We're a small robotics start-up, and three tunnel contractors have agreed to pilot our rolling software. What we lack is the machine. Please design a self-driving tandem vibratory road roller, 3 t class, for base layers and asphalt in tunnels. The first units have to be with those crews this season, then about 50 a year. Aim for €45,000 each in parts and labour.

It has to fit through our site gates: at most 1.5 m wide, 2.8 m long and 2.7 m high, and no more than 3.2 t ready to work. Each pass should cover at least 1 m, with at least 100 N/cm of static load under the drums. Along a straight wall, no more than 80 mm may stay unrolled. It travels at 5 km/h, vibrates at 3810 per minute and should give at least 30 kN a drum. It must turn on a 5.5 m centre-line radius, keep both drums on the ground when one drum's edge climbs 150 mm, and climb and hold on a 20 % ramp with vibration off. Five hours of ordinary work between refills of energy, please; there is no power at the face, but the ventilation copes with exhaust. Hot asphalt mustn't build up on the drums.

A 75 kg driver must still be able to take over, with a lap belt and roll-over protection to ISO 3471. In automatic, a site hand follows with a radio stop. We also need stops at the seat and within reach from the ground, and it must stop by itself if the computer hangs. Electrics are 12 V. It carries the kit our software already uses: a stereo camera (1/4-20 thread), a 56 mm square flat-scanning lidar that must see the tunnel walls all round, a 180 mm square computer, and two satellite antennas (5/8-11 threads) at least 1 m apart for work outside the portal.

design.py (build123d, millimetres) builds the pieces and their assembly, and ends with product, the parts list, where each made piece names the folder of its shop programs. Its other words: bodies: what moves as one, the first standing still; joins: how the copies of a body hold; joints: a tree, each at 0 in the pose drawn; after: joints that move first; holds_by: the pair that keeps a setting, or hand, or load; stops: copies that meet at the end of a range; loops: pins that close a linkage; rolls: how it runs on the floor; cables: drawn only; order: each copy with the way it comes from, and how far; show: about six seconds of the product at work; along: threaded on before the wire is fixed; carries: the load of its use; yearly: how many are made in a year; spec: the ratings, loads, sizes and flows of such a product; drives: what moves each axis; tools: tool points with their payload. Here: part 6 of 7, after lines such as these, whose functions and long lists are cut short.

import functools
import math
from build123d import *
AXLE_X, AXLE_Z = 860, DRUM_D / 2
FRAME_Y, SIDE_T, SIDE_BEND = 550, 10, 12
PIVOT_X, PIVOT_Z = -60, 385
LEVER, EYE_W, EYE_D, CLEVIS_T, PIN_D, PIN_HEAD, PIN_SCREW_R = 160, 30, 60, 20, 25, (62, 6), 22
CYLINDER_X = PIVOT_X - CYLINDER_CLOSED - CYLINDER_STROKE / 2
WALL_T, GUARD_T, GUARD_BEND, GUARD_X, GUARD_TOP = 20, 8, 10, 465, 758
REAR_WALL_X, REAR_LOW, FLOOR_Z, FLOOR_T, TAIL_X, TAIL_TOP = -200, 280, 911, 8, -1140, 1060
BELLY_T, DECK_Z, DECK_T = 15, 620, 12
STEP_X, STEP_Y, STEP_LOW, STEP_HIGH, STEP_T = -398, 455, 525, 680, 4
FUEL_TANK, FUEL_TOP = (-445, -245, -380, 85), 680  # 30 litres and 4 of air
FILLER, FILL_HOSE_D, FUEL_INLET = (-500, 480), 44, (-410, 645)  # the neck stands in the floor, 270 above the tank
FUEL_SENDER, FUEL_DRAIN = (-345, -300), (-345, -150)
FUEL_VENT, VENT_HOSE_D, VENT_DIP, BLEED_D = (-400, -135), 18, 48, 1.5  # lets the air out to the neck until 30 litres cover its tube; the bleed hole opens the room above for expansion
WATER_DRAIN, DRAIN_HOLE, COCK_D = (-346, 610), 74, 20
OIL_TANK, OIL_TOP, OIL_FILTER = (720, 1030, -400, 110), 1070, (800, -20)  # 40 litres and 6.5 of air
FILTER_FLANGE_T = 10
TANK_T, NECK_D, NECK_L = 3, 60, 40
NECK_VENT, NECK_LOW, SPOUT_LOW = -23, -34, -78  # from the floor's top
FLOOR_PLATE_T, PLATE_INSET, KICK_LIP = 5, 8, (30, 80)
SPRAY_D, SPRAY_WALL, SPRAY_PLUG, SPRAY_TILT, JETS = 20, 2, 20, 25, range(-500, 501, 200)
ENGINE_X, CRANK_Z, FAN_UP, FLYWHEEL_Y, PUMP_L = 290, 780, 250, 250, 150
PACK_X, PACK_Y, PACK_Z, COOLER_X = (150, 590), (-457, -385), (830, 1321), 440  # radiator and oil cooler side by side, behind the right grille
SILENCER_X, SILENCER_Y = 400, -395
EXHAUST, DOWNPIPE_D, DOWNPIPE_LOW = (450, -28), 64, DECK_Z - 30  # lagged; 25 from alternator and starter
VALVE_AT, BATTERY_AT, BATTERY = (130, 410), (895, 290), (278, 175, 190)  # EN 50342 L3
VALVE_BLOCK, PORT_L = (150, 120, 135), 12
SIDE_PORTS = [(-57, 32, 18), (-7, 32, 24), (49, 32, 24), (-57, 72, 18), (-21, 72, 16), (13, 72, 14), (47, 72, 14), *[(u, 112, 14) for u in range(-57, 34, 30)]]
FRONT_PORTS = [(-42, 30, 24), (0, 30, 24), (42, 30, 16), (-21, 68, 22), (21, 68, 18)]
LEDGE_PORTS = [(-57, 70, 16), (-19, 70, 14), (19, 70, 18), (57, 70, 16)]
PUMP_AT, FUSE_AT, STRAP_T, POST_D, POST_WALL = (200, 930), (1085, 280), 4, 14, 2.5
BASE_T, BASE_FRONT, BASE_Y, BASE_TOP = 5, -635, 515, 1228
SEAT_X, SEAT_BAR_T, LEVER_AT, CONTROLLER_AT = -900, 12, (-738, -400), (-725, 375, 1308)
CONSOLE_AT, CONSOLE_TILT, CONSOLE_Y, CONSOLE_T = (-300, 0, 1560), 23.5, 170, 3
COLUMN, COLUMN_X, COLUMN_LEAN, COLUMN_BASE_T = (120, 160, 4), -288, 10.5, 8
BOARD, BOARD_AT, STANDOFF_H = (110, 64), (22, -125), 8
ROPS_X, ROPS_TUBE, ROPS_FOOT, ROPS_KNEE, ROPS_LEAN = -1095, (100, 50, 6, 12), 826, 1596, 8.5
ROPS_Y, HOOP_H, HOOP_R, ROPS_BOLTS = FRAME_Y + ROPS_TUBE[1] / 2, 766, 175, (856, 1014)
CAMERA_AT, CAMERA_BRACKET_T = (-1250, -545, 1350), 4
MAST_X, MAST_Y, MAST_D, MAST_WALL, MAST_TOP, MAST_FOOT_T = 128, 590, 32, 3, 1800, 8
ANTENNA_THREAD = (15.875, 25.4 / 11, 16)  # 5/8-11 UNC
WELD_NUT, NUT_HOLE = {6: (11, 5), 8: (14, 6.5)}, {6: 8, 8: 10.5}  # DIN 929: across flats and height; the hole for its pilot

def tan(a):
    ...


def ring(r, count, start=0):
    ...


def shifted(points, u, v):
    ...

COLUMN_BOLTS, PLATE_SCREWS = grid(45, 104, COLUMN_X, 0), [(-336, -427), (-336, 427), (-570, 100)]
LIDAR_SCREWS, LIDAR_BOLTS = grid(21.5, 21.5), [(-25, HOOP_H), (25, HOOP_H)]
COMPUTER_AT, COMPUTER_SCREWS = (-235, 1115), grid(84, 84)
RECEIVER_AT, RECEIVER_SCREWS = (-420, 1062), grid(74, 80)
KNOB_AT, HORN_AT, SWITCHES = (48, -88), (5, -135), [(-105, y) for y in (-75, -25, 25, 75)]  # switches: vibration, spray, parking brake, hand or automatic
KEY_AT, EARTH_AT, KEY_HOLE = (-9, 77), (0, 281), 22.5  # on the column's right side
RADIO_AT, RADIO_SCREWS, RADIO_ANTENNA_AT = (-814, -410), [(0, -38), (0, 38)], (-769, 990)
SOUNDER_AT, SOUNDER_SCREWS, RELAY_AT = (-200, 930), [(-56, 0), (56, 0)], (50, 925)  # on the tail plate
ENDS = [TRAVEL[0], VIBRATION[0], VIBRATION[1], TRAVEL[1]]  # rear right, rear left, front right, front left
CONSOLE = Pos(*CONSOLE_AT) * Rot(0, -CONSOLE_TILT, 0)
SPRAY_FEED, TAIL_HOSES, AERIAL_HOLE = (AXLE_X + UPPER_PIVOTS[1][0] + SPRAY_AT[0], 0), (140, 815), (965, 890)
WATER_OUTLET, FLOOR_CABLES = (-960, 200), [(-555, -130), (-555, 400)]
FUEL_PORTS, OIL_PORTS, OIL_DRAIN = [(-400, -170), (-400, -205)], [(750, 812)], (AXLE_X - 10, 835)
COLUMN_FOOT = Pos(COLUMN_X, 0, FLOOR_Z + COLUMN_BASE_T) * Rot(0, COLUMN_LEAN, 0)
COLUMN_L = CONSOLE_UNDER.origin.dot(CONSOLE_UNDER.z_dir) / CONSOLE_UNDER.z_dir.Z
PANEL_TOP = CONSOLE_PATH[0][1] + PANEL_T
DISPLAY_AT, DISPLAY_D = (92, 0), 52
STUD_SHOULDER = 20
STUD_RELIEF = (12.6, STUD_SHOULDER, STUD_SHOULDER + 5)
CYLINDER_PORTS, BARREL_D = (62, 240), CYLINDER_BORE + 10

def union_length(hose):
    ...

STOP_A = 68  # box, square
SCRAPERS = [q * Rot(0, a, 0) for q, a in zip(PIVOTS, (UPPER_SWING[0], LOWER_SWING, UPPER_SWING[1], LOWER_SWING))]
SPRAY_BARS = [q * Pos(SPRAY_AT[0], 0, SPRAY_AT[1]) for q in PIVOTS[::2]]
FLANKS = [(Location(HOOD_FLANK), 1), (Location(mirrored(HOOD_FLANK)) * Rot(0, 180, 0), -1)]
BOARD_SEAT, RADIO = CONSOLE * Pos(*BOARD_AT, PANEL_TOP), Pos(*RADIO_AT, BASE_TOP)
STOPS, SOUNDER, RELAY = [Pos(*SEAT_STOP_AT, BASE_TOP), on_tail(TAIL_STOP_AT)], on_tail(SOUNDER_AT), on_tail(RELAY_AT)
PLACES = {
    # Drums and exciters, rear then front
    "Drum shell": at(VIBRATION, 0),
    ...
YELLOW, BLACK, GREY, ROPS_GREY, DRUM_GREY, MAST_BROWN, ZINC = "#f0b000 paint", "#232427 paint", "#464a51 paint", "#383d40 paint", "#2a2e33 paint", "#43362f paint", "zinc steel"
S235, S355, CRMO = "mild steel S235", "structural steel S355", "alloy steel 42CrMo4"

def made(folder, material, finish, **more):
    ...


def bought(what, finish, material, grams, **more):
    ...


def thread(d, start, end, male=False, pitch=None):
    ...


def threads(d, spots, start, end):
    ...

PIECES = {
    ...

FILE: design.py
    "Radio stop receiver": bought("radio emergency stop receiver, 12 V 2 W, 2 NC that open when its transmitter is pressed or lost", "white plastic", "PC", 160),
    "Radio screw, nylon patch": {"bought": "ISO4762 M4x8"},
    "Radio antenna": bought("whip antenna 433 MHz on a magnet foot", "black plastic", "ferrite magnet", 45),
    "Sounder": bought("horn and reversing alarm, 12 V 10 W, two inputs", "black plastic", "PA6", 320),
    "Pump relay": bought("sealed relay 12 V 20 A with a 7.5 A blade fuse and a mounting tab", "black plastic", "PA6", 50),
    "Tail screw, thread lock": {"bought": "ISO4762 M6x12"},
    "Stop relay board": made("stop_relay_board", "FR4", "green"),
    "Board standoff": bought("male-female hexagon standoff M3 x 8 + 4, brass", "brass", "brass", 2, threads=[thread(3, (0, 0, 0), (0, 0, -4), True), thread(3, (0, 0, STANDOFF_H), (0, 0, STANDOFF_H - 6))]),
    "Board screw": {"bought": "ISO4762 M3x6"},
    "Rops leg right": made("rops_leg_right", S355, ROPS_GREY),
    "Rops leg left": made("rops_leg_left", S355, ROPS_GREY),
    "Rops hoop": made("rops_hoop", S355, ROPS_GREY),
    "Cross plate": made("cross_plate", S235, ROPS_GREY),
    "Crush sleeve": made("crush_sleeve", S235, ROPS_GREY),
    "Rops washer": {"bought": "ISO7089 M20"},
    "Rops bolt": {"bought": "ISO4017 M20x100"},
    "Mirror": bought("round rear-view mirror 128 mm with arm", "#8d8a80 plastic", "PP", 450),
    "Mirror bolt, thread lock": {"bought": "ISO4762 M6x10"},
    "Lidar bracket": made("lidar_bracket", S235, BLACK),
    "Lidar bracket screw, thread lock": {"bought": "ISO4762 M6x10"},
    "Lidar": bought("2D lidar scanner RPLIDAR S1, 5 V 2 W", "black plastic", "PC", 105, threads=threads(2.5, LIDAR_SCREWS, 0, 4)),
    "Lidar screw": {"bought": "ISO4762 M2.5x6"},
    "Camera bracket": made("camera_bracket", S235, BLACK),
    "Camera bracket screw, thread lock": {"bought": "ISO4762 M6x10"},
    "Stereo camera": bought("stereo camera ZED 2, USB, 5 V 2 W", "black plastic", "aluminium", 166, threads=[thread(6.35, (0, 0, 0), (0, 0, 8), False, 1.27)]),
    "Camera screw": bought("knurled camera screw 1/4-20 UNC", "black plastic", "steel", 18, threads=[thread(6.35, (0, 0, 0), (0, 0, -CAMERA_BRACKET_T - 6), True, 1.27)]),
    "Mast foot": made("mast_foot", S355, MAST_BROWN),
    "Mast": made("mast", S355, MAST_BROWN),
    "Mast stud": made("mast_stud", S235, MAST_BROWN, threads=[thread(ANTENNA_THREAD[0], (0, 0, STUD_RELIEF[2]), (0, 0, STUD_SHOULDER + ANTENNA_THREAD[2]), True, ANTENNA_THREAD[1])]),
    "Mast bolt, thread lock": {"bought": "ISO4017 M8x20"},
    "Satellite antenna": bought("GNSS survey antenna, 5/8-11 mount, TNC, 5 V 0.2 W", "white plastic", "ASA", 400, threads=[thread(ANTENNA_THREAD[0], (0, 0, 0), (0, 0, ANTENNA_THREAD[2] + 3), False, ANTENNA_THREAD[1])]),
    "Embedded computer": bought("Jetson TX2 developer kit with fan, 19 V 20 W", "#202422 plastic", "FR4", 700),
    "Satellite receiver": bought("dual-antenna GNSS receiver with CAN gateway, 12 V 5 W", "white paint", "aluminium", 900),
    "Electronics screw, thread lock": {"bought": "ISO4762 M4x8"},
    "Controller bracket": made("controller_bracket", S235, BLACK),
    "Controller nut": bought("hexagon weld nut DIN 929 M6", "steel", "mild steel S235", 3, threads=[thread(6, (0, 0, 0), (0, 0, WELD_NUT[6][1]))]),
    "Controller bracket screw, thread lock": {"bought": "ISO4762 M6x16"},
    "Vehicle controller": bought("programmable mobile machine controller, 12 V, CAN, 16 inputs, 12 PWM outputs of 3 A", "#34363a plastic", "PA6-GF30", 700),
    "Controller screw": {"bought": "ISO4762 M6x20"},
    "Voltage converter": bought("sealed converter from 12 V (6 to 30 V) to 19 V 3 A, with a 5 A fuse for its supply lead", "aluminium", "aluminium", 300),
}


def every(*names):
    return [f"{name}-{i + 1}" for name in names for i in range(len(PLACES[name]))]


def share(k, *names, of=2):
    """The copies of these pieces that belong to the k-th of several like groups."""
    return [copy for name in names for n in [len(PLACES[name]) // of] for copy in every(name)[k * n:(k + 1) * n]]


def axis_of(copy):
    name, _, number = copy.rpartition("-")
    return tuple(round(v, 6) for v in PLACES[name][int(number) - 1].z_axis.direction)


def point(frame, *xyz):
    return tuple((frame * Pos(*xyz)).position)


def heading(frame, *xyz):
    return tuple(Vector(point(frame, *xyz)) - frame.position)


def put(copies, way=None, travel=None, **more):
    step = {"put": [copies] if isinstance(copies, str) else copies, **more}
    return {**step, "from": way, "travel": travel} if way else step


def drive_in(copies, travel=60, sign=1):
    """Copies that come in along their own axes: one step for each direction."""
    return [put([c for c in copies if axis_of(c) == way], tuple(sign * v for v in way), travel) for way in dict.fromkeys(map(axis_of, copies))]


def group(name, *steps):
    return {"group": name, "steps": [s for step in steps for s in (step if isinstance(step, list) else [step])]}


def join(kind, one, *others):
    return [[one, other, kind] for other in others]


def pairs(kind, first, second):
    """Joins each copy of second to the copy of first that it is shared out to."""
    return [[first[i * len(first) // len(second)], copy, kind] for i, copy in enumerate(second)]


UP, DOWN, AHEAD, BACK, LEFT, RIGHT = (0, 0, 1), (0, 0, -1), (1, 0, 0), (-1, 0, 0), (0, 1, 0), (0, -1, 0)
DASH_UP = heading(CONSOLE, 0, 0, 1)
DRIVE_BUFFER, CARRIER_BUFFER, MOUNT = ([f"{name} {part}" for part in ("foot", "rubber", "cap")] for name in ("Drive buffer", "Carrier buffer", "Engine mount"))
LOWER_PLATES = ["Travel plate-1", "Fork plate-1", "Fork plate-2", "Travel plate-2"]
COUPLING = ["Coupling shaft hub", "Coupling spider", "Coupling spacer", "Coupling motor hub"]
DRUM_PIECES = ["Drum shell", "Travel disc", "Vibration disc", "Oil tube", "Exciter housing", "End cover", "Cover bolt, thread lock", "Oil plug", "Housing O-ring", "Pilot O-ring", "Exciter bearing outer ring", "Drum hub", "Hub bolt, thread lock",
               "Drum bearing inner ring", "Hub circlip", *DRIVE_BUFFER, "Drive buffer bolt, thread lock", "Drive plate", "Wheel bolt, thread lock", "Travel motor shaft"]
EXCITER_PIECES = ["Exciter shaft", "Eccentric weight", "Weight key", "Coupling key", "Bearing spacer", "Exciter bearing inner ring", "Shaft circlip", "Weight circlip", *COUPLING, "Coupling set screw, thread lock", "Vibration motor shaft"]
AXLE_PIECES = ["Drum bearing outer ring", "Hub seal", "Carrier housing", "Carrier plate", "Carrier bolt, thread lock", "Motor adapter", "Adapter O-ring", "Adapter screw, thread lock", "Vibration motor", "Vibration motor screw, thread lock", *CARRIER_BUFFER,
               "Carrier buffer bolt, thread lock", "Buffer nut, thread lock", "Travel motor", "Travel motor bolt, thread lock", "Drum support", "Travel plate", "Fork plate", "Tie-down lug", "Support bolt, thread lock", "Support dowel", "Hose plate", "Hose plate bolt, thread lock",
               "Upper scraper bracket", "Lower scraper bracket", "Bracket washer", "Bracket bolt, thread lock", "Scraper arm", "Blade holder", "Scraper blade", "Blade clamp", "Blade bolt", "Blade nut", "Scraper pivot bolt", "Scraper pivot nut",
               "Spray tube", "Spray plug", "Spray nozzle", "Spray union", "Spray bar bolt, thread lock"]

FRONT_PIECES = ["Front side right", "Front side left", "Front joint wall", "Front belly", "Front drum guard", "Engine deck", "Nose plate", "Oil tank wrapper", "Oil tank wall", "Nose corner",
                "Filter flange", "Oil suction union", "Oil drain union", "Oil tank boss", "Oil drain valve", "Oil sight glass", "Belly cover", "Belly cover bolt, thread lock", "Aerial grommet", "Feed grommet", "Latch nut",
                "Front pad", "Strut post", "Roll stop", "Bulkhead", "Bulkhead bolt, thread lock", "Lock pin holder", "Lock pin", "Oscillation pin", "Oscillation pin bolt, thread lock", "Retainer", "Retainer bolt, thread lock", *MOUNT, "Diesel engine",
                "Engine bolt, thread lock", "Flywheel coupling", "Flywheel screw, thread lock", "Duct side", "Duct top", "Duct bottom", "Travel pump", "Travel pump bolt, thread lock", "Gear pump", "Gear pump screw, thread lock", "Air cleaner", "Air cleaner bolt, thread lock", "Radiator", "Radiator bolt, thread lock", "Silencer", "Silencer bolt", "Valve block",
                "Valve block bolt, thread lock", "Return filter", "Filter screw, thread lock", "Battery", "Battery stop", "Battery post", "Battery strap", "Battery pad", "Battery strap bolt, thread lock", "Fuse box", "Fuse box screw", "Hinge frame leaf", "Hinge frame screw, thread lock", "Hood latch case",
                "Latch screw, thread lock", "Mast foot", "Mast", "Mast stud", "Mast bolt, thread lock", "Satellite antenna"]
HOOD_PIECES = ["Hood", "Hood edge trim", "Grille", "Grille frame", "Grille screw", "Hood handle", "Handle screw", "Hinge hood leaf", "Hinge hood screw", "Hinge nut plate", "Strut bracket",
               "Strut plate", "Strut plate screw, nylon patch", "Hood washer", "Handle nut", "Hood plug", "Latch striker", "Striker screw, nylon patch"]
BODIES = {
    "rear frame": ["Rear joint wall-1"],
    "rear drum": share(0, *DRUM_PIECES), "rear exciter": share(0, *EXCITER_PIECES),
    "joint body": every("Joint body", "Steering lever", "Lever web", "Lock lug", "Kingpin bush", "Oscillation bush") + share(1, "Cylinder pin", "Cylinder pin screw, thread lock") + ["Grease nipple-3"],
    "cylinder barrel": ["Steering cylinder barrel-1"], "cylinder rod": ["Steering cylinder rod-1"],
    "front frame": every(*FRONT_PIECES) + share(1, *AXLE_PIECES) + ["Strut screw, thread lock-1", "Edge guard-2"],
    "front drum": share(1, *DRUM_PIECES), "front exciter": share(1, *EXCITER_PIECES),
    "hood": every(*HOOD_PIECES) + ["Strut screw, thread lock-2"], "strut rod": ["Gas spring rod-1"], "strut tube": ["Gas spring tube-1"], "latch bolt": ["Hood latch bolt-1"],
    "steering wheel": every("Steering shaft", "Steering wheel", "Steering wheel nut, thread lock"), "travel lever": ["Travel lever grip-1"], "seat stop": ["Emergency stop head-1"], "tail stop": ["Emergency stop head-2"],
}

# Welds are MAG fillet or butt welds, the spray bars' TIG, the weld nuts' projection welds. Each weldment is painted before anything is bolted to it
# The glue is an elastic polyurethane bead, drawn without thickness
# The thread lock also seals the bolts that reach into a drum's oil. Bolts are grade 8.8, and 10.9 in the drums, the articulation joint and the roll bar; they are listed by size alone
# Each scraper is swung to its drum by hand and clamped by its pivot bolts; the lower ones stand swung off. They are drawn as set, without a joint
JOINS = [
    *[j for disc_name in ("Travel disc", "Vibration disc") for other in ("Drum shell", "Oil tube") for j in pairs("weld", every(disc_name), every(other))],
    *pairs("press", every("Exciter shaft"), every("Eccentric weight")), *pairs("press", every("Exciter shaft"), every("Coupling shaft hub")), *pairs("press", every("Drum hub"), every("Drum bearing inner ring")),
    *pairs("press", every("Exciter housing"), every("Exciter bearing outer ring")), *pairs("press", every("Carrier housing"), every("Hub seal")),
    *[j for support, plate, lugs in zip(every("Drum support"), LOWER_PLATES, (share(k, "Tie-down lug", of=4) for k in range(4)))
      for j in join("weld", support, plate, *lugs) + join("weld", plate, *lugs)],
    *[j for k, hand in enumerate(("right", "left")) for j in
      join("weld", f"Rear side {hand}-1", "Rear joint wall-1", "Rear belly-1", "Rear drum guard-1", "Tail plate-1", "Floor-1", f"Step back {hand}-1", *share(k, "Step tread", "Rear pad", "Rops doubler"))
      + join("weld", f"Front side {hand}-1", "Front joint wall-1", "Front belly-1", "Front drum guard-1", "Engine deck-1", "Nose plate-1", *share(k, "Nose corner", "Front pad"))
      + join("weld", f"Rops leg {hand}-1", "Rops hoop-1", *share(k, "Crush sleeve")) + join("weld", f"Handrail {hand}-1", *share(k, "Rail foot"))
      + join("weld", f"Console end {hand}-1", "Console wrapper-1", "Console panel-1")],
    *join("weld", "Rear belly-1", "Rear joint wall-1", "Rear drum guard-1", "Fuel tank wrapper-1", *every("Fuel tank wall")),
    *join("weld", "Fuel tank wrapper-1", *every("Fuel tank wall")), *join("weld", "Floor-1", "Filler neck-1"),
    *join("weld", "Rear drum guard-1", "Tail plate-1", *every("Cylinder lug")), *join("weld", "Floor-1", "Rear joint wall-1", "Tail plate-1"),
    *join("weld", "Front joint wall-1", "Front belly-1", "Engine deck-1", *every("Roll stop")), *join("weld", "Front side left-1", "Strut post-1"),
    *join("weld", "Front drum guard-1", "Front belly-1", "Nose plate-1", "Oil tank wrapper-1", *every("Oil tank wall", "Battery stop")), *join("weld", "Oil tank wrapper-1", *every("Oil tank wall")),
    *join("weld", "Yoke base-1", *every("Lower yoke arm", "Upper yoke arm", "Yoke web")), *[j for web in every("Yoke web") for j in join("weld", web, "Lower yoke arm-1", "Upper yoke arm-1")],
    *join("weld", "Joint body-1", *every("Steering lever", "Lever web", "Lock lug")), *join("weld", "Lever web-1", *every("Steering lever")),
    *[j for cheek in every("Cylinder cheek") for j in join("weld", cheek, "Rear belly-1", "Rear drum guard-1", "Rear joint wall-1", *every("Cylinder lug"))],
    *join("weld", "Front side right-1", *every("Lock pin holder")), *join("snap", "Lock pin-1", "Lock pin holder-1"), *join("weld", "Floor-1", *every("Tank stop")),
    *join("press", "Joint body-1", *every("Kingpin bush", "Oscillation bush")), *join("press", "Rear joint wall-1", *every("Yoke dowel")), *pairs("press", every("Rear pad", "Front pad"), every("Support dowel")),
    *pairs("weld", every("Blade holder"), every("Scraper arm")), *pairs("weld", every("Spray tube"), every("Spray plug")),
    *pairs("weld", every("Spray tube"), every("Spray union")), *pairs("clamp", every("Spray tube"), every("Spray nozzle")),
    *join("weld", "Fuel tank wrapper-1", "Fuel pickup-1", "Fuel return union-1", "Fuel vent union-1", "Fuel inlet union-1", "Sender flange-1"),
    *join("weld", "Oil tank wrapper-1", "Filter flange-1", "Oil suction union-1", "Oil drain union-1", *every("Oil tank boss")),
    *[[nut, "Seat base-1", "weld"] for nut in every("Seat base nut", "Seat base small nut")], *pairs("weld", every("Seat base end"), every("Rail nut")), *pairs("weld", ["Console end right-1", "Console end left-1"], every("Cover nut")),
    *join("weld", "Bulkhead-1", *every("Latch nut")), *join("weld", "Controller bracket-1", *every("Controller nut")),
    *join("snap", "Floor-1", *every("Floor grommet")), *join("snap", "Console panel-1", *every("Panel grommet")), *join("snap", "Tail plate-1", "Tail grommet-1"), *join("snap", "Water tank-1", "Water outlet-1"),
    *pairs("snap", ["Front side right-1", "Front side left-1"], every("Aerial grommet")), *join("snap", "Front drum guard-1", "Feed grommet-1"),
    *join("weld", "Seat base-1", *every("Seat base end")), *join("weld", "Steering column-1", "Column base-1", "Console wrapper-1", "Console rail-1"), *join("weld", "Console wrapper-1", "Console panel-1"),
    *join("weld", "Rops hoop-1", "Cross plate-1"), *pairs("weld", every("Mast"), every("Mast foot")), *pairs("weld", every("Mast"), every("Mast stud")),
    *join("glue", "Battery strap-1", "Battery pad-1"), *join("glue", "Radiator-1", *every("Duct side", "Duct top", "Duct bottom")), *join("glue", "Hood-1", "Hood edge trim-1", "Strut bracket-1", *every("Grille frame")), *pairs("glue", ["Rear joint wall-1", "Front joint wall-1"], every("Edge guard")),
    *join("snap", "Step back right-1", "Step grommet-1"), *join("press", "Step grommet-1", "Water drain cock-1"), *join("snap", "Hood-1", "Hood plug-1"),
    *join("press", "Water tank-1", "Water cap-1"), *join("rests", "Water tank-1", "Floor-1"),  # the tank is shut in by its stops and the seat base
    *join("snap", "Console end right-1", "Throttle knob-1", "Horn button-1"), *join("snap", "Steering column-1", "Key switch-1"), *join("snap", "Dashboard-1", *every("Display", "Dashboard switch")),
    *join("magnet", "Radio antenna-1", "Rear side right-1"), *join("glue", "Seat base-1", "Voltage converter-1"),
]


def drum_steps(k):
    """Builds one drum with its exciter and motors, as a group."""
    end, mine = ("rear", "front")[k], functools.partial(share, k)
    vib, travel = ((LEFT, RIGHT), (RIGHT, LEFT))[k]

    def sealed(copy, o_ring, way, travel, *more):
        """A spigot with its O-ring, put on beforehand."""
        return [group(copy.lower(), put(copy), *more, put(o_ring, in_place="opened")), put(f"@{copy.lower()}", way, travel)]

    def housing(n, way, inward, travel):
        """Its bearing is pressed in on the bench, by the outer ring."""
        return sealed(mine("Exciter housing")[n], mine("Housing O-ring")[n], way, travel, put([mine(f"Exciter bearing {name} ring")[n] for name in ("inner", "outer")], inward, 50))

    return group(
        f"{end} drum unit",
        put(mine("Oil tube")), put(mine("Travel disc"), travel, 40), put(mine("Vibration disc"), vib, 40), put(mine("Drum shell"), vib, 1000), housing(0, travel, vib, 400),
        group(f"{end} exciter", put(mine("Exciter shaft")), put(mine("Weight key"), DOWN, 20), [put(weight, way, 250) for weight, way in zip(mine("Eccentric weight"), (travel, vib))],
              put(mine("Weight circlip"), travel, 80), put(mine("Bearing spacer"), vib, 200), put(mine("Coupling key"), DOWN, 20), housing(1, vib, travel, 200), put(mine("Shaft circlip"), vib, 120), put(mine(*COUPLING[:3]), vib, 120)),
        put(f"@{end} exciter", vib, 950), sealed(*mine("End cover"), mine("Pilot O-ring")[0], travel, 300), drive_in(mine("Cover bolt, thread lock", "Oil plug"), 320),
        sealed(*mine("Drum hub"), mine("Pilot O-ring")[1], vib, 250), drive_in(mine("Hub bolt, thread lock"), 280),
        group(f"{end} carrier", put(mine("Carrier housing")), put(mine("Hub seal"), travel, 20), put(mine("Carrier plate"), travel, 60), drive_in(mine("Carrier bolt, thread lock"), 60),
              put(mine(*CARRIER_BUFFER), vib, 40), drive_in(mine("Carrier buffer bolt, thread lock"))),
        put(f"@{end} carrier", vib, 220), put(mine("Drum bearing inner ring", "Drum bearing outer ring"), vib, 200), put(mine("Hub circlip"), vib, 140),
        sealed(*mine("Motor adapter", "Adapter O-ring"), vib, 140), drive_in(mine("Adapter screw, thread lock"), 140),
        group(f"{end} vibration drive", put(mine("Vibration motor", "Vibration motor shaft")), put(mine("Coupling motor hub"), travel, 50), put(mine("Coupling set screw, thread lock"), UP, 80)),
        put(f"@{end} vibration drive", vib, 170), drive_in(mine("Vibration motor screw, thread lock"), 140),
        put(mine(*DRIVE_BUFFER), travel, 340),
        group(f"{end} travel drive", put(mine("Travel motor", "Travel motor shaft")), put(mine("Drive plate"), vib, 30), drive_in(mine("Wheel bolt, thread lock"))),
        put(f"@{end} travel drive", travel, 240), drive_in(mine("Drive buffer bolt, thread lock"), 250))


def support_steps(n):
    """A drum support goes on from the side, over its pad's dowels and its drum's motor or studs; the buffers take up the frame's width."""
    out = heading(ENDS[n], 0, 0, 1)
    return [group(f"support {n + 1}", put(f"Drum support-{n + 1}"), drive_in([LOWER_PLATES[n]], 40, -1), put(share(n, "Tie-down lug", of=4), DOWN, 120)), put(f"@support {n + 1}", out, 180)]


def scraper_steps(n):
    outward = heading(SCRAPERS[n], 1, 0, 0)
    mine = functools.partial(share, n, of=4)
    return [group(f"scraper {n + 1}", put(mine("Blade holder")), put(mine("Scraper arm"), heading(SCRAPERS[n], 0, 0, 1), 20), put(mine("Scraper blade"), outward, 20), put(mine("Blade clamp"), outward, 20),
                  drive_in(mine("Blade bolt"), 40), drive_in(mine("Blade nut"), 20)),
            put(f"@scraper {n + 1}", outward, 100), *drive_in(mine("Scraper pivot bolt"), 40), *drive_in(mine("Scraper pivot nut"), 25)]


def both_sides(name, travel, inward=False):
    right, left = share(0, name), share(1, name)
    return [put(right, LEFT if inward else RIGHT, travel), put(left, RIGHT if inward else LEFT, travel)]


ORDER = group(
    "all",
    group("rear frame",
          put("Rear belly-1"), put("Fuel tank wrapper-1", UP, 30), put(every("Fuel tank wall"), UP, 30), put("Sender flange-1", UP, 20), put(every("Fuel pickup", "Fuel return union", "Fuel vent union"), UP, 400),
          put("Rear drum guard-1", BACK, 60), put("Cylinder cheek-1", UP, 200), put(every("Cylinder lug"), LEFT, 450), put("Cylinder cheek-2", LEFT, 350), put("Fuel inlet union-1", LEFT, 20),
          put("Rear joint wall-1", AHEAD, 40), put("Tail plate-1", UP, 30),
          *[[group(f"rear side {hand}", put(f"Rear side {hand}-1"), put(share(k, "Rear pad"), out, 30), put(share(k, "Rops doubler"), inward, 30), put(f"Step back {hand}-1", inward, 120),
                   put(share(k, "Step tread"), out, 130)), put(f"@rear side {hand}", out, 300)] for k, (hand, out, inward) in enumerate((("right", RIGHT, LEFT), ("left", LEFT, RIGHT)))],
          group("floor", put("Floor-1"), put("Filler neck-1", DOWN, 60)), put("@floor", UP, 250), put(every("Tank stop"), UP, 70), drive_in(["Edge guard-1", "Fuel drain plug-1"], 30),
          put("Fuel sender-1", UP, 630), drive_in(every("Sender screw, thread lock"), 250), put("Step grommet-1", RIGHT, 110), put("Water drain cock-1", RIGHT, 120),
          group("yoke", put("Yoke base-1"), put(every("Lower yoke arm", "Upper yoke arm"), AHEAD, 30), both_sides("Yoke web", 80)),
          drive_in(every("Yoke dowel"), 40), put("@yoke", AHEAD, 40), drive_in(every("Yoke washer"), 20), drive_in(every("Yoke bolt, thread lock"), 50),
          put(every("Steering cylinder barrel", "Steering cylinder rod"), AHEAD, 300), put("Cylinder pin-1", UP, 620), put("Cylinder pin screw, thread lock-1", UP, 560)),
    group("front frame",
          put("Front belly-1"), put("Front joint wall-1", BACK, 40), put(every("Roll stop"), BACK, 40), put("Front drum guard-1", AHEAD, 60), put("Oil tank wrapper-1", UP, 30), put(every("Oil tank wall"), UP, 30),
          drive_in(every("Filter flange", "Oil suction union", "Oil drain union", "Oil tank boss"), 20),
          put("Nose plate-1", UP, 30), put("Front side right-1", RIGHT, 300), put("Front side left-1", LEFT, 300), put("Engine deck-1", UP, 500),
          both_sides("Front pad", 30), put("Strut post-1", RIGHT, 30), put(every("Lock pin holder"), BACK, 40), put(every("Nose corner", "Battery stop"), UP, 40),
          drive_in(["Edge guard-2", *every("Oil drain valve", "Oil sight glass")], 30),
          put("Oscillation pin-1", path=[(300, 0, 0), (0, 0, 700)]), drive_in(every("Oscillation pin bolt, thread lock"), 300),
          group("joint body", put("Joint body-1"), put("Lever web-1", LEFT, 30), put(every("Steering lever"), LEFT, 100), put("Lock lug-1", RIGHT, 30), drive_in(every("Kingpin bush", "Oscillation bush"), 50), put("Grease nipple-3", RIGHT, 80)),
          put("@joint body", BACK, 130), put("Retainer-1", BACK, 20), drive_in(every("Retainer bolt, thread lock"), 40)),
    group("chassis", put("@rear frame"), put("@front frame", AHEAD, 250), drive_in(every("Kingpin"), 100), drive_in(every("Kingpin screw, thread lock") + every("Grease nipple")[:2], 50), put("Cylinder pin-2", UP, 100), put("Cylinder pin screw, thread lock-2", UP, 40)),
    drum_steps(0), put("@rear drum unit"), put("@chassis", UP, 800), drum_steps(1), put("@front drum unit", DOWN, 800),
    drive_in(every("Support dowel"), 40), *[support_steps(n) for n in range(4)], drive_in(every("Travel motor bolt, thread lock", "Buffer nut, thread lock"), 180),
    drive_in(every("Support bolt, thread lock")), drive_in(every("Hose plate"), 20), drive_in(every("Hose plate bolt, thread lock"), 40),
    drive_in(every("Floor grommet", "Tail grommet", "Aerial grommet", "Feed grommet"), 30),
    put("Silencer-1", path=[(0, 0, -4), (0, 58, 0), (-48, 0, 0), (0, 0, -340)]), drive_in(every("Silencer bolt"), 40), drive_in(every("Belly cover"), 20), drive_in(every("Belly cover bolt, thread lock"), 25),
    put("Valve block-1", UP, 400), drive_in(every("Valve block bolt, thread lock"), 30), put(every(*MOUNT), UP, 400),
    group("power pack", put("Diesel engine-1"), put("Flywheel coupling-1", LEFT, 70), drive_in(every("Flywheel screw, thread lock"), 80), put("Travel pump-1", LEFT, 60), drive_in(every("Travel pump bolt, thread lock"), 40), put("Gear pump-1", LEFT, 30), drive_in(every("Gear pump screw, thread lock"), 40),
          put("Air cleaner-1", UP, 30), drive_in(every("Air cleaner bolt, thread lock"), 22)),
    put("@power pack", UP, 600), drive_in(every("Engine bolt, thread lock"), 600), put("Radiator-1", path=[(0, -35, 0), (0, 0, 720)]), drive_in(every("Radiator bolt, thread lock"), 750),
    put("Duct bottom-1", in_place="opened"), put("Duct side-1", BACK, 15), put("Duct side-2", AHEAD, 20), put("Duct top-1", UP, 20),
    put("Return filter-1", UP, 180), drive_in(every("Filter screw, thread lock"), 30), put("Battery-1", UP, 300), put(every("Battery post"), UP, 220),
    group("battery strap", put("Battery strap-1"), put("Battery pad-1", DOWN, 20)), put("@battery strap", UP, 30), drive_in(every("Battery strap bolt, thread lock"), 220),
    put("Fuse box-1", UP, 200), drive_in(every("Fuse box screw"), 20),
    group("hood", put("Hood-1"), put("Hood edge trim-1", UP, 650), [put(c, heading(q, 0, 0, -s), 30) for c, (q, s) in zip(every("Grille frame"), FLANKS)],
          drive_in(every("Hood handle", "Hood plug", "Latch striker"), 20), drive_in(every("Handle screw"), 45), drive_in(every("Hood washer"), 20), drive_in(every("Handle nut", "Striker screw, nylon patch"), 20),
          put("Strut bracket-1", RIGHT, 40), drive_in(every("Strut plate"), 20), drive_in(every("Strut plate screw, nylon patch"), 25), drive_in(every("Hinge nut plate"), 30, -1), put(every("Hinge hood leaf", "Hinge frame leaf"), AHEAD, 30), drive_in(every("Hinge hood screw"), 25),
          put(every("Gas spring rod", "Gas spring tube"), RIGHT, 40), put("Strut screw, thread lock-2", RIGHT, 30)),
    put("@hood", UP, 700), drive_in(every("Hinge frame screw, thread lock"), 30), put("Strut screw, thread lock-1", LEFT, 70),
    [put(c, heading(q, 0, 0, s), 20) for c, (q, s) in zip(every("Grille"), FLANKS)], drive_in(every("Grille screw"), 20),
    group("bulkhead", put("Bulkhead-1"), drive_in(every("Latch nut"), 20)), put("@bulkhead", path=[(-45, 0, 0), (0, 0, 800)]),
    drive_in(every("Bulkhead bolt, thread lock"), 30), put(every("Hood latch case", "Hood latch bolt"), BACK, 60), drive_in(every("Latch screw, thread lock"), 16),
    put("Lock pin-1", UP, 110), put("Fuel cap-1", UP, 30),
    [put([c], LEFT if (i % 2 == 1) == (i // 2 == k) else RIGHT, 30) for k, name in ((1, "Upper scraper bracket"), (0, "Lower scraper bracket")) for i, c in enumerate(every(name))], drive_in(every("Bracket washer"), 10), drive_in(every("Bracket bolt, thread lock"), 30),
    *[[group(f"spray bar {k + 1}", put(share(k, "Spray tube")), drive_in(share(k, "Spray plug"), 20), put(share(k, "Spray union"), UP, 20),
             put(share(2 * k, "Spray nozzle", of=4), (RIGHT, LEFT)[1 - k], 480), put(share(2 * k + 1, "Spray nozzle", of=4), (RIGHT, LEFT)[k], 480)), put(f"@spray bar {k + 1}", way, 120)] for k, way in enumerate((BACK, AHEAD))],
    drive_in(every("Spray bar bolt, thread lock"), 25), *[scraper_steps(n) for n in range(4)],
    put("Water pump-1", BACK, 30), drive_in(every("Water pump screw"), 20), group("water tank", put("Water tank-1"), put("Water outlet-1", DOWN, 20)), put("@water tank", UP, 200),
    group("seat base", put("Seat base-1"), drive_in(every("Seat base nut", "Seat base small nut"), 20),
          *[[group(f"base end {k + 1}", put(share(k, "Seat base end")), drive_in(share(k, "Rail nut"), 20)), put(f"@base end {k + 1}", way, 30)] for k, way in enumerate((RIGHT, LEFT))],
          put("Seat-1", UP, 50), drive_in(every("Seat bolt, thread lock"), 330)),
    put("@seat base", UP, 400), drive_in(every("Seat base bolt, thread lock", "Tail bolt, thread lock"), 30), put("Water cap-1", UP, 30), put("Floor plate-1", UP, 100), drive_in(every("Floor plate screw, thread lock"), 25),
    drive_in(every("Embedded computer", "Satellite receiver", "Voltage converter"), 30), drive_in(every("Electronics screw, thread lock"), 120),
    drive_in(every("Emergency stop base", "Radio stop receiver", "Radio antenna", "Sounder", "Pump relay"), 30), drive_in(every("Emergency stop screw, nylon patch", "Radio screw, nylon patch", "Tail screw, thread lock"), 100),
    drive_in(every("Emergency stop lid", "Emergency stop collar", "Emergency stop head"), 30),
    put(every("Travel lever base", "Travel lever grip"), UP, 30), drive_in(every("Travel lever screw"), 20),
    *[[group(f"handrail {hand}", put(f"Handrail {hand}-1"), drive_in(share(k, "Rail foot"), 20, -1)), put(f"@handrail {hand}", way, 60)] for k, (hand, way) in enumerate((("right", RIGHT), ("left", LEFT)))],
    drive_in(every("Rail bolt, thread lock"), 25),
    group("console", put("Column base-1"), put("Steering column-1", UP, 30), put("Console wrapper-1", DASH_UP, 30),
          *[[group(f"console end {hand}", put(f"Console end {hand}-1"), drive_in(share(k, "Cover nut"), 20)), put(f"@console end {hand}", way, 20)] for k, (hand, way) in enumerate((("right", RIGHT), ("left", LEFT)))],
          put("Console panel-1", DASH_UP, 20), put("Console rail-1", AHEAD, 300), drive_in(every("Panel grommet"), 20), put(every("Throttle knob", "Horn button", "Key switch", "Earth screw, thread lock"), RIGHT, 60),
          put(every("Steering unit", "Steering shaft"), DASH_UP, 130), drive_in(every("Steering unit screw, thread lock", "Board standoff"), 25), put("Stop relay board-1", DASH_UP, 20), drive_in(every("Board screw"), 15),
          group("dashboard", put("Dashboard-1"), put(every("Display", "Dashboard switch"), DASH_UP, 40)),
          put("@dashboard", DASH_UP, 140), drive_in(every("Dashboard washer"), 10), drive_in(every("Dashboard screw"), 60), put("Steering wheel-1", DASH_UP, 60), put("Steering wheel nut, thread lock-1", DASH_UP, 40),
          put("Vandal cover-1", heading(CONSOLE, 1, 0, 0), 150), drive_in(every("Cover screw, thread lock"), 14)),
    put("@console", UP, 60), [put(every("Column bolt, thread lock")[k::2], path=[(0, 0, 200), (0, y, 0), (0, 0, 800)]) for k, y in enumerate((-350, 350))],
    group("roll bar", put("Rops hoop-1"), put("Cross plate-1", AHEAD, 100), put(every("Rops leg right", "Rops leg left"), DOWN, 30), drive_in(every("Crush sleeve"), 80)),
    put("@roll bar", BACK, 200), drive_in(every("Rops washer"), 10), drive_in(every("Rops bolt"), 110), drive_in(every("Mirror"), 20), drive_in(every("Mirror bolt, thread lock"), 14),
    group("lidar", put("Lidar bracket-1"), put("Lidar-1", UP, 20), drive_in(every("Lidar screw"), 12)), put("@lidar", BACK, 120), drive_in(every("Lidar bracket screw, thread lock"), 20),
    put("Camera bracket-1", BACK, 30), drive_in(every("Camera bracket screw, thread lock"), 20), put("Stereo camera-1", UP, 20), drive_in(every("Camera screw"), 20),
    *[[group(f"mast {k + 1}", put(share(k, "Mast foot")), put(share(k, "Mast"), UP, 20), put(share(k, "Mast stud"), UP, 20)), put(f"@mast {k + 1}", UP, 130)] for k in (0, 1)],
    drive_in(every("Mast bolt, thread lock", "Satellite antenna"), 30),
    group("controller bracket", put("Controller bracket-1"), drive_in(every("Controller nut"), 20)), put("@controller bracket", UP, 30),
    drive_in(every("Controller bracket screw, thread lock"), 20), put("Vehicle controller-1", UP, 30), drive_in(every("Controller screw"), 25),
)["steps"]

REAR, FRONT = "rear frame", "front frame"
HOSE, WIRE, RED, BLUE = "#26272b rubber", "black plastic", "#b3202a plastic", "#6f9be0 plastic"


def cable(d, finish, *legs, r=0):
    """A line through corners, given as (body, points) for each leg, and bent at three diameters, at r, or at a corner's own radius."""
    corners = [(body, Vector(*p[:3])) for body, points in legs for p in points]
    radii = [max(r, 3.3 * d, *p[3:]) for _, points in legs for p in points]
    spans = [b - a for (_, a), (_, b) in zip(corners, corners[1:])]
    needs = [0, *[radius * tan(a.get_angle(b) / 2) for radius, a, b in zip(radii[1:], spans, spans[1:])], 0]
    rooms = [min(1, (span.length - 1) / max(a + b, 1)) for span, a, b in zip(spans, needs, needs[1:])]
    through = [(*corners[0], spans[0])]
    for i, (body, p) in enumerate(corners[1:-1], 1):
        cut = needs[i] * min(rooms[i - 1:i + 1])
        through += [(body, p - spans[i - 1].normalized() * cut, spans[i - 1]), (body, p + spans[i].normalized() * cut, spans[i])][:1 + (cut > 0.5)]
    through.append((*corners[-1], spans[-1]))
    return {"d": d, "finish": finish, "through": [[body, [round(v, 1) for v in p], [round(v, 4) for v in way.normalized()]] for body, p, way in through]}


def local(frame, *points):
    return [point(frame, *p) for p in points]


def over_joint(d, finish, rear, y, row, front, r=0):
    """A line from the rear frame to the front frame, in a hanging loop that gives it slack for full lock and swing; row 1 is the lowest."""
    high, low = 706 + 24 * row, 648 + 27 * row
    return cable(d, finish, (REAR, [*rear, (-205, y, high, 50)]), ("joint body", [(-105, y, low - 65 - 15 * row, 55)]), (FRONT, [(q[0], y, low) if len(q) == 1 else q for q in front]), r=r)


def from_motor(end, u, *port):
    """From a motor's port, up the slot of its drum support and in through the frame's side."""
    return local(ENDS[end], *port, (u, 240, 633), (u, 452, 633))


TRAVEL_A, TRAVEL_B = ([(s * 26, 82, 582), (s * 28, 125, 582)] for s in (-1, 1))
TRAVEL_DRAIN, TRAVEL_BRAKE, TRAVEL_SPEED = [(-14, 82, 548), (-14, 125, 552)], [(14, 82, 548), (14, 125, 552)], [(0, 82, 596), (0, 120, 600)]
VIBRATION_A, VIBRATION_B = ([(s * 70, -8, 568), (s * 74, 50, 570), (s * 42, 150, 612)] for s in (-1, 1))
VIBRATION_DRAIN, VIBRATION_SPEED = [(0, 48, 606), (0, 110, 606)], [(20, 36, 550), (20, 100, 556)]
SLOT_Z, PLATE_Z = AXLE_Z + 452, FLOOR_Z + FLOOR_PLATE_T


def side_port(k, run=50):
    """Straight into a port in the valve block's right face."""
    u, z, _ = SIDE_PORTS[k]
    return [(VALVE_AT[0] + u, VALVE_AT[1] - VALVE_BLOCK[1] / 2 - PORT_L - gap, DECK_Z + z) for gap in (run, 0)]


def front_port(k, x):
    """From x, straight into a port in its front face."""
    v, z, _ = FRONT_PORTS[k]
    return [(u, VALVE_AT[1] + v, DECK_Z + z) for u in (x, VALVE_AT[0] + VALVE_BLOCK[0] / 2 + PORT_L)]


def from_controller(pin):
    """From one of the controller's pins, down through the floor."""
    y, (u, v) = CONTROLLER_AT[1] - 36 + 6 * pin, shifted([*ring(19, 10), *ring(7, 3)], *FLOOR_CABLES[1])[pin]
    return [(CONTROLLER_AT[0] + 76, y, CONTROLLER_AT[2] + 21), (-600, y, CONTROLLER_AT[2] + 21), (u, v, 1100), (u, v, 875 - 3 * pin)]


def from_key(u, v, *end):
    """From the key switch, up the steering column to the console."""
    return [*local(COLUMN_FOOT, (KEY_AT[0], -44, KEY_AT[1] + 11), (KEY_AT[0], -44, KEY_AT[1] + 45), (u, v, 220), (u, v, COLUMN_L - 25)), *local(CONSOLE, *end)]


def below_key(u, v):
    """From the key switch, down through the floor."""
    return [*local(COLUMN_FOOT, (KEY_AT[0], -40, KEY_AT[1] - 11), (u, v, 10)), (COLUMN_X + u, v, 850)]


def through_tail(y, z):
    """Under the floor and out through the tail plate's grommet."""
    return [(-700, 120, 860), (-1000, y, z + 10), (TAIL_X + 20, y, z), (TAIL_X - 45, y, z)]


def down_column(u, v, *start):
    """From the console, down the steering column and through the floor."""
    return [*local(CONSOLE, *start), *local(COLUMN_FOOT, (u, v, COLUMN_L - 25), (u, v, 10)), (COLUMN_X + u, v, 850)]


def up_mast(s):
    """From inside the front frame, out over the pad and up the mast to the antenna."""
    (x, z), y, mast = AERIAL_HOLE, s * MAST_Y, AXLE_X + MAST_X
    return [(x, y - s * 10, z), (mast - 20, y - s * 5, z + 80), (mast - 20, y, 1300), (mast - 38, y, 1560), (mast - 28, y, 1720), (mast - 36, y, 1770), (mast - 36, y, MAST_TOP + 2)]


def right_side(k, z):
    """Through the front frame, along its right side to the front drum."""
    return [(44 + 7 * k,), (44 + 7 * k, -300, z), (56 + 7 * k, -475, z), (120, -520 + 12 * k, z), (575, -520 + 12 * k, z), (700, -520 + 12 * k, 850)]


def left_side(k):
    """Through the front frame, along its left side to the front drum."""
    return [(45,), (42, 300, 772 + 9 * k), (62, 490, 772 + 9 * k), (120, 524, 772 + 9 * k), (680, 524, 775 + 9 * k)]


def to_computer(y):
    return [(-600, y, 990), (BASE_FRONT + 14, y, 1000), (BASE_FRONT + 14, y, COMPUTER_AT[1] - 85)]


def from_receiver(z, k):
    """From a socket on the receiver's side, along the floor and down through it."""
    x, y = FLOOR_CABLES[0][0] - 10 + 10 * k, RECEIVER_AT[0]
    return [(BASE_FRONT + 24, y - 76, z), (BASE_FRONT + 24, y - 104 - 6 * k, z), (x, y - 104, PLATE_Z + 10), (x, -230, PLATE_Z + 4), (x, FLOOR_CABLES[0][1], PLATE_Z + 30), (x, FLOOR_CABLES[0][1], 850)]


BOARD_Z, BOARD_BACK, BOARD_FRONT = PANEL_TOP + STANDOFF_H + 5, BOARD_AT[0] - BOARD[0] / 2 + 2, BOARD_AT[0] + BOARD[0] / 2 - 2
PLUS, MINUS = ((BATTERY_AT[0] + s * 115, BATTERY_AT[1] - 60, GUARD_TOP + BATTERY[2] - 3) for s in (1, -1))
FUSES = (FUSE_AT[0], FUSE_AT[1], GUARD_TOP + 58)
HOOP_TOP = HOOP_H + ROPS_TUBE[1] / 2 + 4

# Supply rails
#   12 V, 70 Ah battery and 40 A alternator -> starter (35 mm2, 250 A) and fuse box (6 mm2) -> key switch (30 A) -> stop relay board (11 A resetting fuse, which holds 8 A at 65 deg C),
#     pump relay (own 7.5 A fuse; the water pump takes 3.3 A), horn button (0.8 A), display, controller logic (2 A), satellite receiver (0.5 A),
#     voltage converter (own 5 A fuse, in its lead at the key switch; it takes 2.2 A, and 3.6 A at 7.5 V)
#   12 V valve rail, 8 A: stop relay board -> controller's output stages. At most 6.5 A flow: pump coil 1.2, brake release 1.5, vibration 1.5, steering 1.5, alarm and relay coils 0.8
#   12 V stop chain rail, 0.3 A: stop relay board (0.7 A resetting fuse) -> both channels of the stop chain, and the radio stop receiver (0.2 A; plus from J3.3, minus to J3.1)
#   The stop chain runs from board terminal J3 by a five-core lead to the radio stop receiver, and on by four-core leads through both stop stations. Any of their contacts, or the controller's enable output
#     (its watchdog on the computer), drops the valve rail: the travel pump centres, the spring brakes close, vibration and automatic steering stop
#   19 V, 1.3 A: voltage converter -> embedded computer -> 5 V USB to the lidar and the camera (0.4 A each)
# Oil: tank -> gear pumps -> valve block -> cooler -> return filter. The steering oil returns over the 25 bar valve, which charges the closed travel circuit and opens the brakes.
# Hose ends are crimped, and hoses and leads are tied to the frames every 300 mm, but not between them; ends and ties are not drawn
# Loads and sensors
#   travel motors: hoses from the travel pump, whose two coils take controller PWM 1 and 2 (1.2 A) by the pump lead
#   vibration motors, steering cylinder and spring brakes: hoses from the valve block, whose coils take PWM 3 to 6 (1.5 A) by the valve lead
#   speed encoders of the four motors: controller frequency inputs 1 to 4; cylinder encoder and travel lever: analogue inputs 1 and 2; each by its own lead
#   dashboard switches for vibration, spray (off, interval, steady), parking brake and hand or automatic: inputs 7 to 12 by the switch lead; the lever's neutral switch and vibration button: inputs 13 and 14
#   seat switch: input 15 by its lead. In hand driving an empty seat centres the pump and closes the brakes, until the lever has been back in neutral
#   starter solenoid: relay in the fuse box, whose coil needs the key and controller output 9 (lever in neutral); stop solenoid and governor: key switch and throttle knob by the engine lead
#   water pump: pump relay, whose coil takes output 7; sounder: horn button, and output 8 when reversing and before moving off by itself; fan: belt from the crankshaft; fuel sender: display
#   antennas: coaxial leads to their receivers; satellite receiver and computer: CAN to the controller
CABLES = [
    # Travel and vibration hoses to the rear drum
    over_joint(24, HOSE, [*from_motor(0, 39, *TRAVEL_B), (-AXLE_X + 39, -66, SLOT_Z), (-330, -66, 780)], -66, 3, [(104,), (104, 290, 790), (ENGINE_X - 56, 290, 800)]),
    over_joint(24, HOSE, [*from_motor(0, -39, *TRAVEL_A), (-AXLE_X - 39, -40, SLOT_Z), (-330, -40, 780)], -40, 3, [(76,), (76, 325, 790), (ENGINE_X - 56, 325, 800)]),
    over_joint(18, HOSE, [*from_motor(0, -12, *TRAVEL_DRAIN), (-AXLE_X - 12, -300, 835), (-AXLE_X - 12, -14, 835), (-330, -14, 780)], -14, 3, [(62,), (62, 200, 729), *side_port(3)]),
    over_joint(16, HOSE, [*from_motor(0, 11, *TRAVEL_BRAKE), (-AXLE_X + 11, -300, 835), (-AXLE_X + 11, -40, 835), (-330, -40, 754)], -40, 2, [(70,), (70, 180, 702), *side_port(4)]),
    over_joint(24, HOSE, [*from_motor(1, -39, *VIBRATION_A), (-AXLE_X + 39, 62, SLOT_Z), (-330, 62, 780)], 62, 3, [(72,), (72, 185, 725), *side_port(1, 60)]),
    over_joint(24, HOSE, [*from_motor(1, 39, *VIBRATION_B), (-AXLE_X - 39, 36, SLOT_Z), (-330, 36, 780)], 36, 3, [(92,), (96, 185, 715), *side_port(2, 55)]),
    over_joint(18, HOSE, [*from_motor(1, -10, *VIBRATION_DRAIN), (-AXLE_X + 10, 300, 835), (-AXLE_X + 10, 11, 835), (-330, 11, 780)], 11, 3, [(52,), (46, 180, 690), *side_port(0)]),
    # To the front drum
    cable(24, HOSE, (FRONT, [*from_motor(3, 39, *TRAVEL_B), (AXLE_X - 39, 462, SLOT_Z), (640, 462, SLOT_Z), (500, 330, SLOT_Z), (ENGINE_X + 56, 330, SLOT_Z)])),
    cable(24, HOSE, (FRONT, [*from_motor(3, -39, *TRAVEL_A), (AXLE_X + 39, 434, SLOT_Z), (655, 434, SLOT_Z), (510, 296, SLOT_Z), (ENGINE_X + 56, 296, SLOT_Z)])),
    cable(18, HOSE, (FRONT, [*from_motor(3, -12, *TRAVEL_DRAIN), (AXLE_X + 12, 482, SLOT_Z - 25), (680, 482, SLOT_Z - 25), *front_port(4, 560)])),
    cable(16, HOSE, (FRONT, [*from_motor(3, 11, *TRAVEL_BRAKE), (AXLE_X - 11, 502, SLOT_Z - 25), (680, 502, SLOT_Z - 25), *front_port(2, 520)])),
    cable(24, HOSE, (FRONT, [*from_motor(2, -39, *VIBRATION_A), (AXLE_X - 39, -462, SLOT_Z), (640, -462, SLOT_Z), (528, -290, 650), *front_port(0, 528)])),
    cable(24, HOSE, (FRONT, [*from_motor(2, 39, *VIBRATION_B), (AXLE_X + 39, -434, SLOT_Z), (668, -434, SLOT_Z), (555, -270, 650), *front_port(1, 555)])),
    cable(18, HOSE, (FRONT, [*from_motor(2, -10, *VIBRATION_DRAIN), (OIL_DRAIN[0], -490, OIL_DRAIN[1]), (OIL_DRAIN[0], OIL_TANK[2] - union_length(18), OIL_DRAIN[1])])),
    # Steering: the steering unit's four hoses and the cylinder's two meet in the valve block
    *[over_joint(14, HOSE, [*down_column(u, v, (u, v, -160), (u, v, -200)), (COLUMN_X + u, y, 754)], y, 2, [(x,), (x, 230, 745), *side_port(port, 45)])
      for u, v, y, x, port in ((-16, 6, 12, 100, 10), (-16, 22, 30, 85, 9), (4, 6, 48, 70, 8), (4, 22, 66, 55, 7))],
    over_joint(14, HOSE, [(CYLINDER_X + CYLINDER_PORTS[0], LEVER, PIVOT_Z + 48), (CYLINDER_X + CYLINDER_PORTS[0], LEVER, 560), (-340, 112, 730)], 72, 1, [(56,), (58, 200, 680), *side_port(5, 45)]),
    cable(14, HOSE, ("cylinder barrel", [(CYLINDER_X + CYLINDER_PORTS[1], LEVER, PIVOT_Z + 48), (CYLINDER_X + CYLINDER_PORTS[1], LEVER, 560)]), ("joint body", [(-120, 130, 690)]),
          (FRONT, [(-40, 100, 660), (45, 100, 660), (50, 215, 655), *side_port(6, 45)])),
    # Oil supply and return
    cable(32, HOSE, (FRONT, [(OIL_PORTS[0][0], OIL_TANK[3] + union_length(32), OIL_PORTS[0][1]), (OIL_PORTS[0][0], 236, OIL_PORTS[0][1]), (520, 236, 745), (520, 440, 750), (ENGINE_X + 42, 440, 760)])),
    # From the rubber-mounted pumps to the valve block, each in a loop: vibration, steering, the travel pump's charge and its case drain
    *[cable(d, HOSE, (FRONT, [start, (*start[:2], top), *[(VALVE_AT[0] + u, VALVE_AT[1] + VALVE_BLOCK[1] / 2 + 15, up) for up in (top, DECK_Z + z + PORT_L)]]))
      for (u, z, d), start, top in zip(LEDGE_PORTS, ((ENGINE_X + 50, 388, CRANK_Z + 62), (ENGINE_X - 50, 388, CRANK_Z + 62), (ENGINE_X, 432, CRANK_Z + 36), (ENGINE_X, 484, CRANK_Z + 32)), (1000, 972, 945, 905))],
    cable(22, HOSE, (FRONT, [*front_port(3, 590)[::-1], (625, -150, 740), (690, -410, 900), (PACK_X[1], -410, 900)])),
    cable(22, HOSE, (FRONT, [(PACK_X[1], -410, 1230), (665, -410, 1230), (655, OIL_FILTER[1], OIL_TOP + FILTER_FLANGE_T + 28), (OIL_FILTER[0] - 66, OIL_FILTER[1], OIL_TOP + FILTER_FLANGE_T + 28)])),
    # Engine: fuel, air, exhaust, coolant
    cable(FILL_HOSE_D, HOSE, (REAR, [(*FILLER, FLOOR_Z + SPOUT_LOW), (*FILLER, 720), (FUEL_INLET[0], 260, FUEL_INLET[1] + 5), (FUEL_INLET[0], FUEL_TANK[3] + union_length(FILL_HOSE_D), FUEL_INLET[1])])),
    cable(VENT_HOSE_D, HOSE, (REAR, [(*FUEL_VENT, FUEL_TOP + union_length(VENT_HOSE_D)), (*FUEL_VENT, 878), (FILLER[0], 150, FLOOR_Z + NECK_VENT - 2),
                                     (FILLER[0], FILLER[1] - NECK_D / 2 - union_length(VENT_HOSE_D), FLOOR_Z + NECK_VENT)])),  # the vent rises all the way, so no fuel stands in it

    *[over_joint(12, HOSE, [(x, y, FUEL_TOP + union_length(12)), (x, y, 740), (-300, 16 * k - 72, 730)], 16 * k - 72, 1, [(56 + 14 * k,), (66, -130 + 25 * k, 790), (72, -130 + 25 * k, 930), (ENGINE_X - 158, -130 + 25 * k, 930)])
      for k, (x, y) in enumerate(FUEL_PORTS[::-1])],
    cable(34, HOSE, (FRONT, [(200, 290, 1108), (62, 290, 1108), (62, 80, 1055), (148, 30, 1050)])),
    cable(40, "stainless steel", (FRONT, [(*EXHAUST, DOWNPIPE_LOW), (EXHAUST[0] - 35, EXHAUST[1] - 12, 410), (SILENCER_X + 5, SILENCER_Y + 120, 505)])),  # corrugated metal hose
    cable(26, HOSE, (FRONT, [(368, -140, 1098), (368, -140, 1270), (400, PACK_Y[1] + 40, 1285)])),
    cable(26, HOSE, (FRONT, [(180, PACK_Y[1] + 20, PACK_Z[0]), (180, PACK_Y[1] + 20, 740), (190, -260, 750), (200, -210, 780)])),
    # Water
    cable(14, HOSE, (REAR, [(*WATER_OUTLET, FLOOR_Z - 25), (*WATER_OUTLET, 828), (-1100, 152, 818), (-1212, 152, 818), (-1212, 246, 818), (-1210, 246, 896)])),
    cable(12, HOSE, (REAR, [(*WATER_OUTLET, 860), (-880, 150, 860), (-600, -380, 800), (WATER_DRAIN[0], -398, 780), (WATER_DRAIN[0], -398, WATER_DRAIN[1]), (WATER_DRAIN[0], 15 - STEP_Y, WATER_DRAIN[1])])),
    cable(10, HOSE, (REAR, [(-1182, 262, 896), (-1182, 262, 770), point(SPRAY_BARS[0], 0, 0, 62), point(SPRAY_BARS[0], 0, 0, SPRAY_D / 2 + union_length(10))])),
    over_joint(10, HOSE, [(-1180, 240, 896), (-1180, 240, 850), (-1200, 132, 800), (-1000, 124, 800), (-940, 100, 860), (-600, -84, 860), (-330, -84, 754)], -84, 2,
               [*right_side(0, 700), (1060, -520, 850), (SPRAY_FEED[0], -400, 850), (*SPRAY_FEED, 850), point(SPRAY_BARS[1], 0, 0, SPRAY_D / 2 + union_length(10))]),
    # Battery, starter, alternator, key switch
    cable(11, RED, (FRONT, [PLUS, (*PLUS[:2], 1000), (700, 170, 1000), (560, 100, 840), (ENGINE_X + 197, 100, 815)])),
    cable(11, WIRE, (FRONT, [MINUS, (*MINUS[:2], 985), (600, 215, 960), (ENGINE_X + 150, 215, 820)])),
    cable(6, RED, (FRONT, [PLUS, (PLUS[0] + 5, PLUS[1], 975), (FUSES[0], FUSES[1] - 30, 960), (FUSES[0], FUSES[1] - 30, FUSES[2])])),
    cable(6, WIRE, (FRONT, [MINUS, (MINUS[0], MINUS[1] + 5, 975), (FUSES[0], FUSES[1] - 10, 975), (FUSES[0], FUSES[1] - 10, FUSES[2])])),
    cable(7, RED, (FRONT, [(ENGINE_X + 225, -130, 950), (570, -130, 950), (680, 150, 1015), (FUSES[0], 170, 990), (FUSES[0], FUSES[1] + 10, 900), (FUSES[0], FUSES[1] + 10, FUSES[2])])),
    cable(4, WIRE, (FRONT, [(FUSES[0] + 18, FUSES[1] + 10, FUSES[2]), (FUSES[0] + 18, FUSES[1] + 10, 900), (FUSES[0] + 18, 150, 975), (700, 140, 985), (560, 130, 850), (ENGINE_X + 197, 130, 815)])),
    over_joint(10, WIRE, [*below_key(-6, -22), (COLUMN_X - 6, -20, 730)], -20, 1,
               [*left_side(2), (720, 524, 850), (1060, 480, 850), (FUSES[0], FUSES[1] + 30, 880), (FUSES[0], FUSES[1] + 30, FUSES[2])]),
    over_joint(6, WIRE, [*down_column(10, -22, (KNOB_AT[0], 40 - CONSOLE_Y, KNOB_AT[1]), (KNOB_AT[0], -90, KNOB_AT[1]), (10, -45, -200)), (COLUMN_X + 10, -6, 730)], -6, 1,
               [(84,), (84, -40, 780), (84, -40, 960), (ENGINE_X - 158, -40, 960)]),
    # Console
    cable(7, WIRE, (REAR, from_key(-6, -34, (-10, -42, -200), (-62, -112, -150), (-62, -116, BOARD_Z), (BOARD_BACK, -116, BOARD_Z)))),
    cable(4, WIRE, (REAR, from_key(4, -36, (10, -50, -200), (KNOB_AT[0] - 8, -100, KNOB_AT[1] - 20), (KNOB_AT[0] - 4, 40 - CONSOLE_Y, KNOB_AT[1] - 4)))),
    cable(4, WIRE, (REAR, from_key(-16, -36, (-16, -50, -200), (HORN_AT[0] - 5, -100, HORN_AT[1]), (HORN_AT[0] - 5, 35 - CONSOLE_Y, HORN_AT[1])))),
    cable(4, WIRE, (REAR, [*down_column(-24, 10, (HORN_AT[0] + 5, 35 - CONSOLE_Y, HORN_AT[1]), (HORN_AT[0] + 5, -90, HORN_AT[1]), (-20, 0, -200)), *through_tail(122, 812), (TAIL_X - 35, SOUNDER_AT[0] + 8, 830), point(SOUNDER, -8, -44, 22)])),
    *[cable(3, WIRE, (REAR, local(CONSOLE, (u + 11, v, -20), (-72 - 3 * k, v, -20), (-72 - 3 * k, 124, -20), (-64, 124, -60)))) for k, (u, v) in enumerate(SWITCHES)],
    cable(7, WIRE, (REAR, [*down_column(-24, 24, (-64, 124, -60), (-62, 120, -160), (-26, 36, -195)), *from_controller(11)[::-1]])),
    cable(4, WIRE, (REAR, [*down_column(24, -24, (DISPLAY_AT[0], -8, -32), (DISPLAY_AT[0], -8, -120), (40, -24, -195)), (*FUEL_SENDER, 790), (*FUEL_SENDER, FUEL_TOP + FILTER_FLANGE_T + 26)])),
    cable(4, BLUE, (REAR, [*local(COLUMN_FOOT, (EARTH_AT[0], -85, EARTH_AT[1]), (14, -88, 200), (48, -88, 60)), (*COLUMN_BOLTS[2], FLOOR_Z + COLUMN_BASE_T + 6)]), r=40),  # earths the console
    # Stop chain
    cable(6, WIRE, (REAR, [*down_column(14, -8, (BOARD_FRONT, -126, BOARD_Z), (98, -126, BOARD_Z), (96, -126, -85), (84, -80, -130), (30, -20, -195)), (FLOOR_CABLES[0][0], FLOOR_CABLES[0][1] + 12, 850), (FLOOR_CABLES[0][0], FLOOR_CABLES[0][1] + 12, 1240),
                           (-680, -280, 1240), (RADIO_AT[0], -320, 1240), point(RADIO, 0, 55, 82), point(RADIO, 0, 24, 82)])),
    cable(6, WIRE, (REAR, [point(RADIO, -7, 10, 82), point(RADIO, -50, 10, 82), (-920, -340, 1240), (-1105, -260, 1232), (-1105, 260, 1232), *local(STOPS[0], (0, -120, 13.5), (0, -STOP_A / 2, 13.5))])),
    cable(6, WIRE, (REAR, [*local(STOPS[0], (0, STOP_A / 2, 13.5), (0, 56, 13.5)), (-1000, 505, 1232), (-1175, 470, 1240), *local(STOPS[1], (0, 110, 13.5), (0, STOP_A / 2, 13.5))])),
    cable(3, WIRE, (REAR, [(RADIO_ANTENNA_AT[0], -FRAME_Y - 4, RADIO_ANTENNA_AT[1] + 15), (-800, -555, 1080), (-860, -524, 1245), point(RADIO, -40, -15, 45), point(RADIO, -14, -15, 45)]), r=30),
    cable(9, WIRE, (REAR, [*down_column(-24, -12, (BOARD_BACK, -132, BOARD_Z), (-64, -132, BOARD_Z), (-64, -128, -170), (-30, -40, -190)), *from_controller(10)[::-1]])),
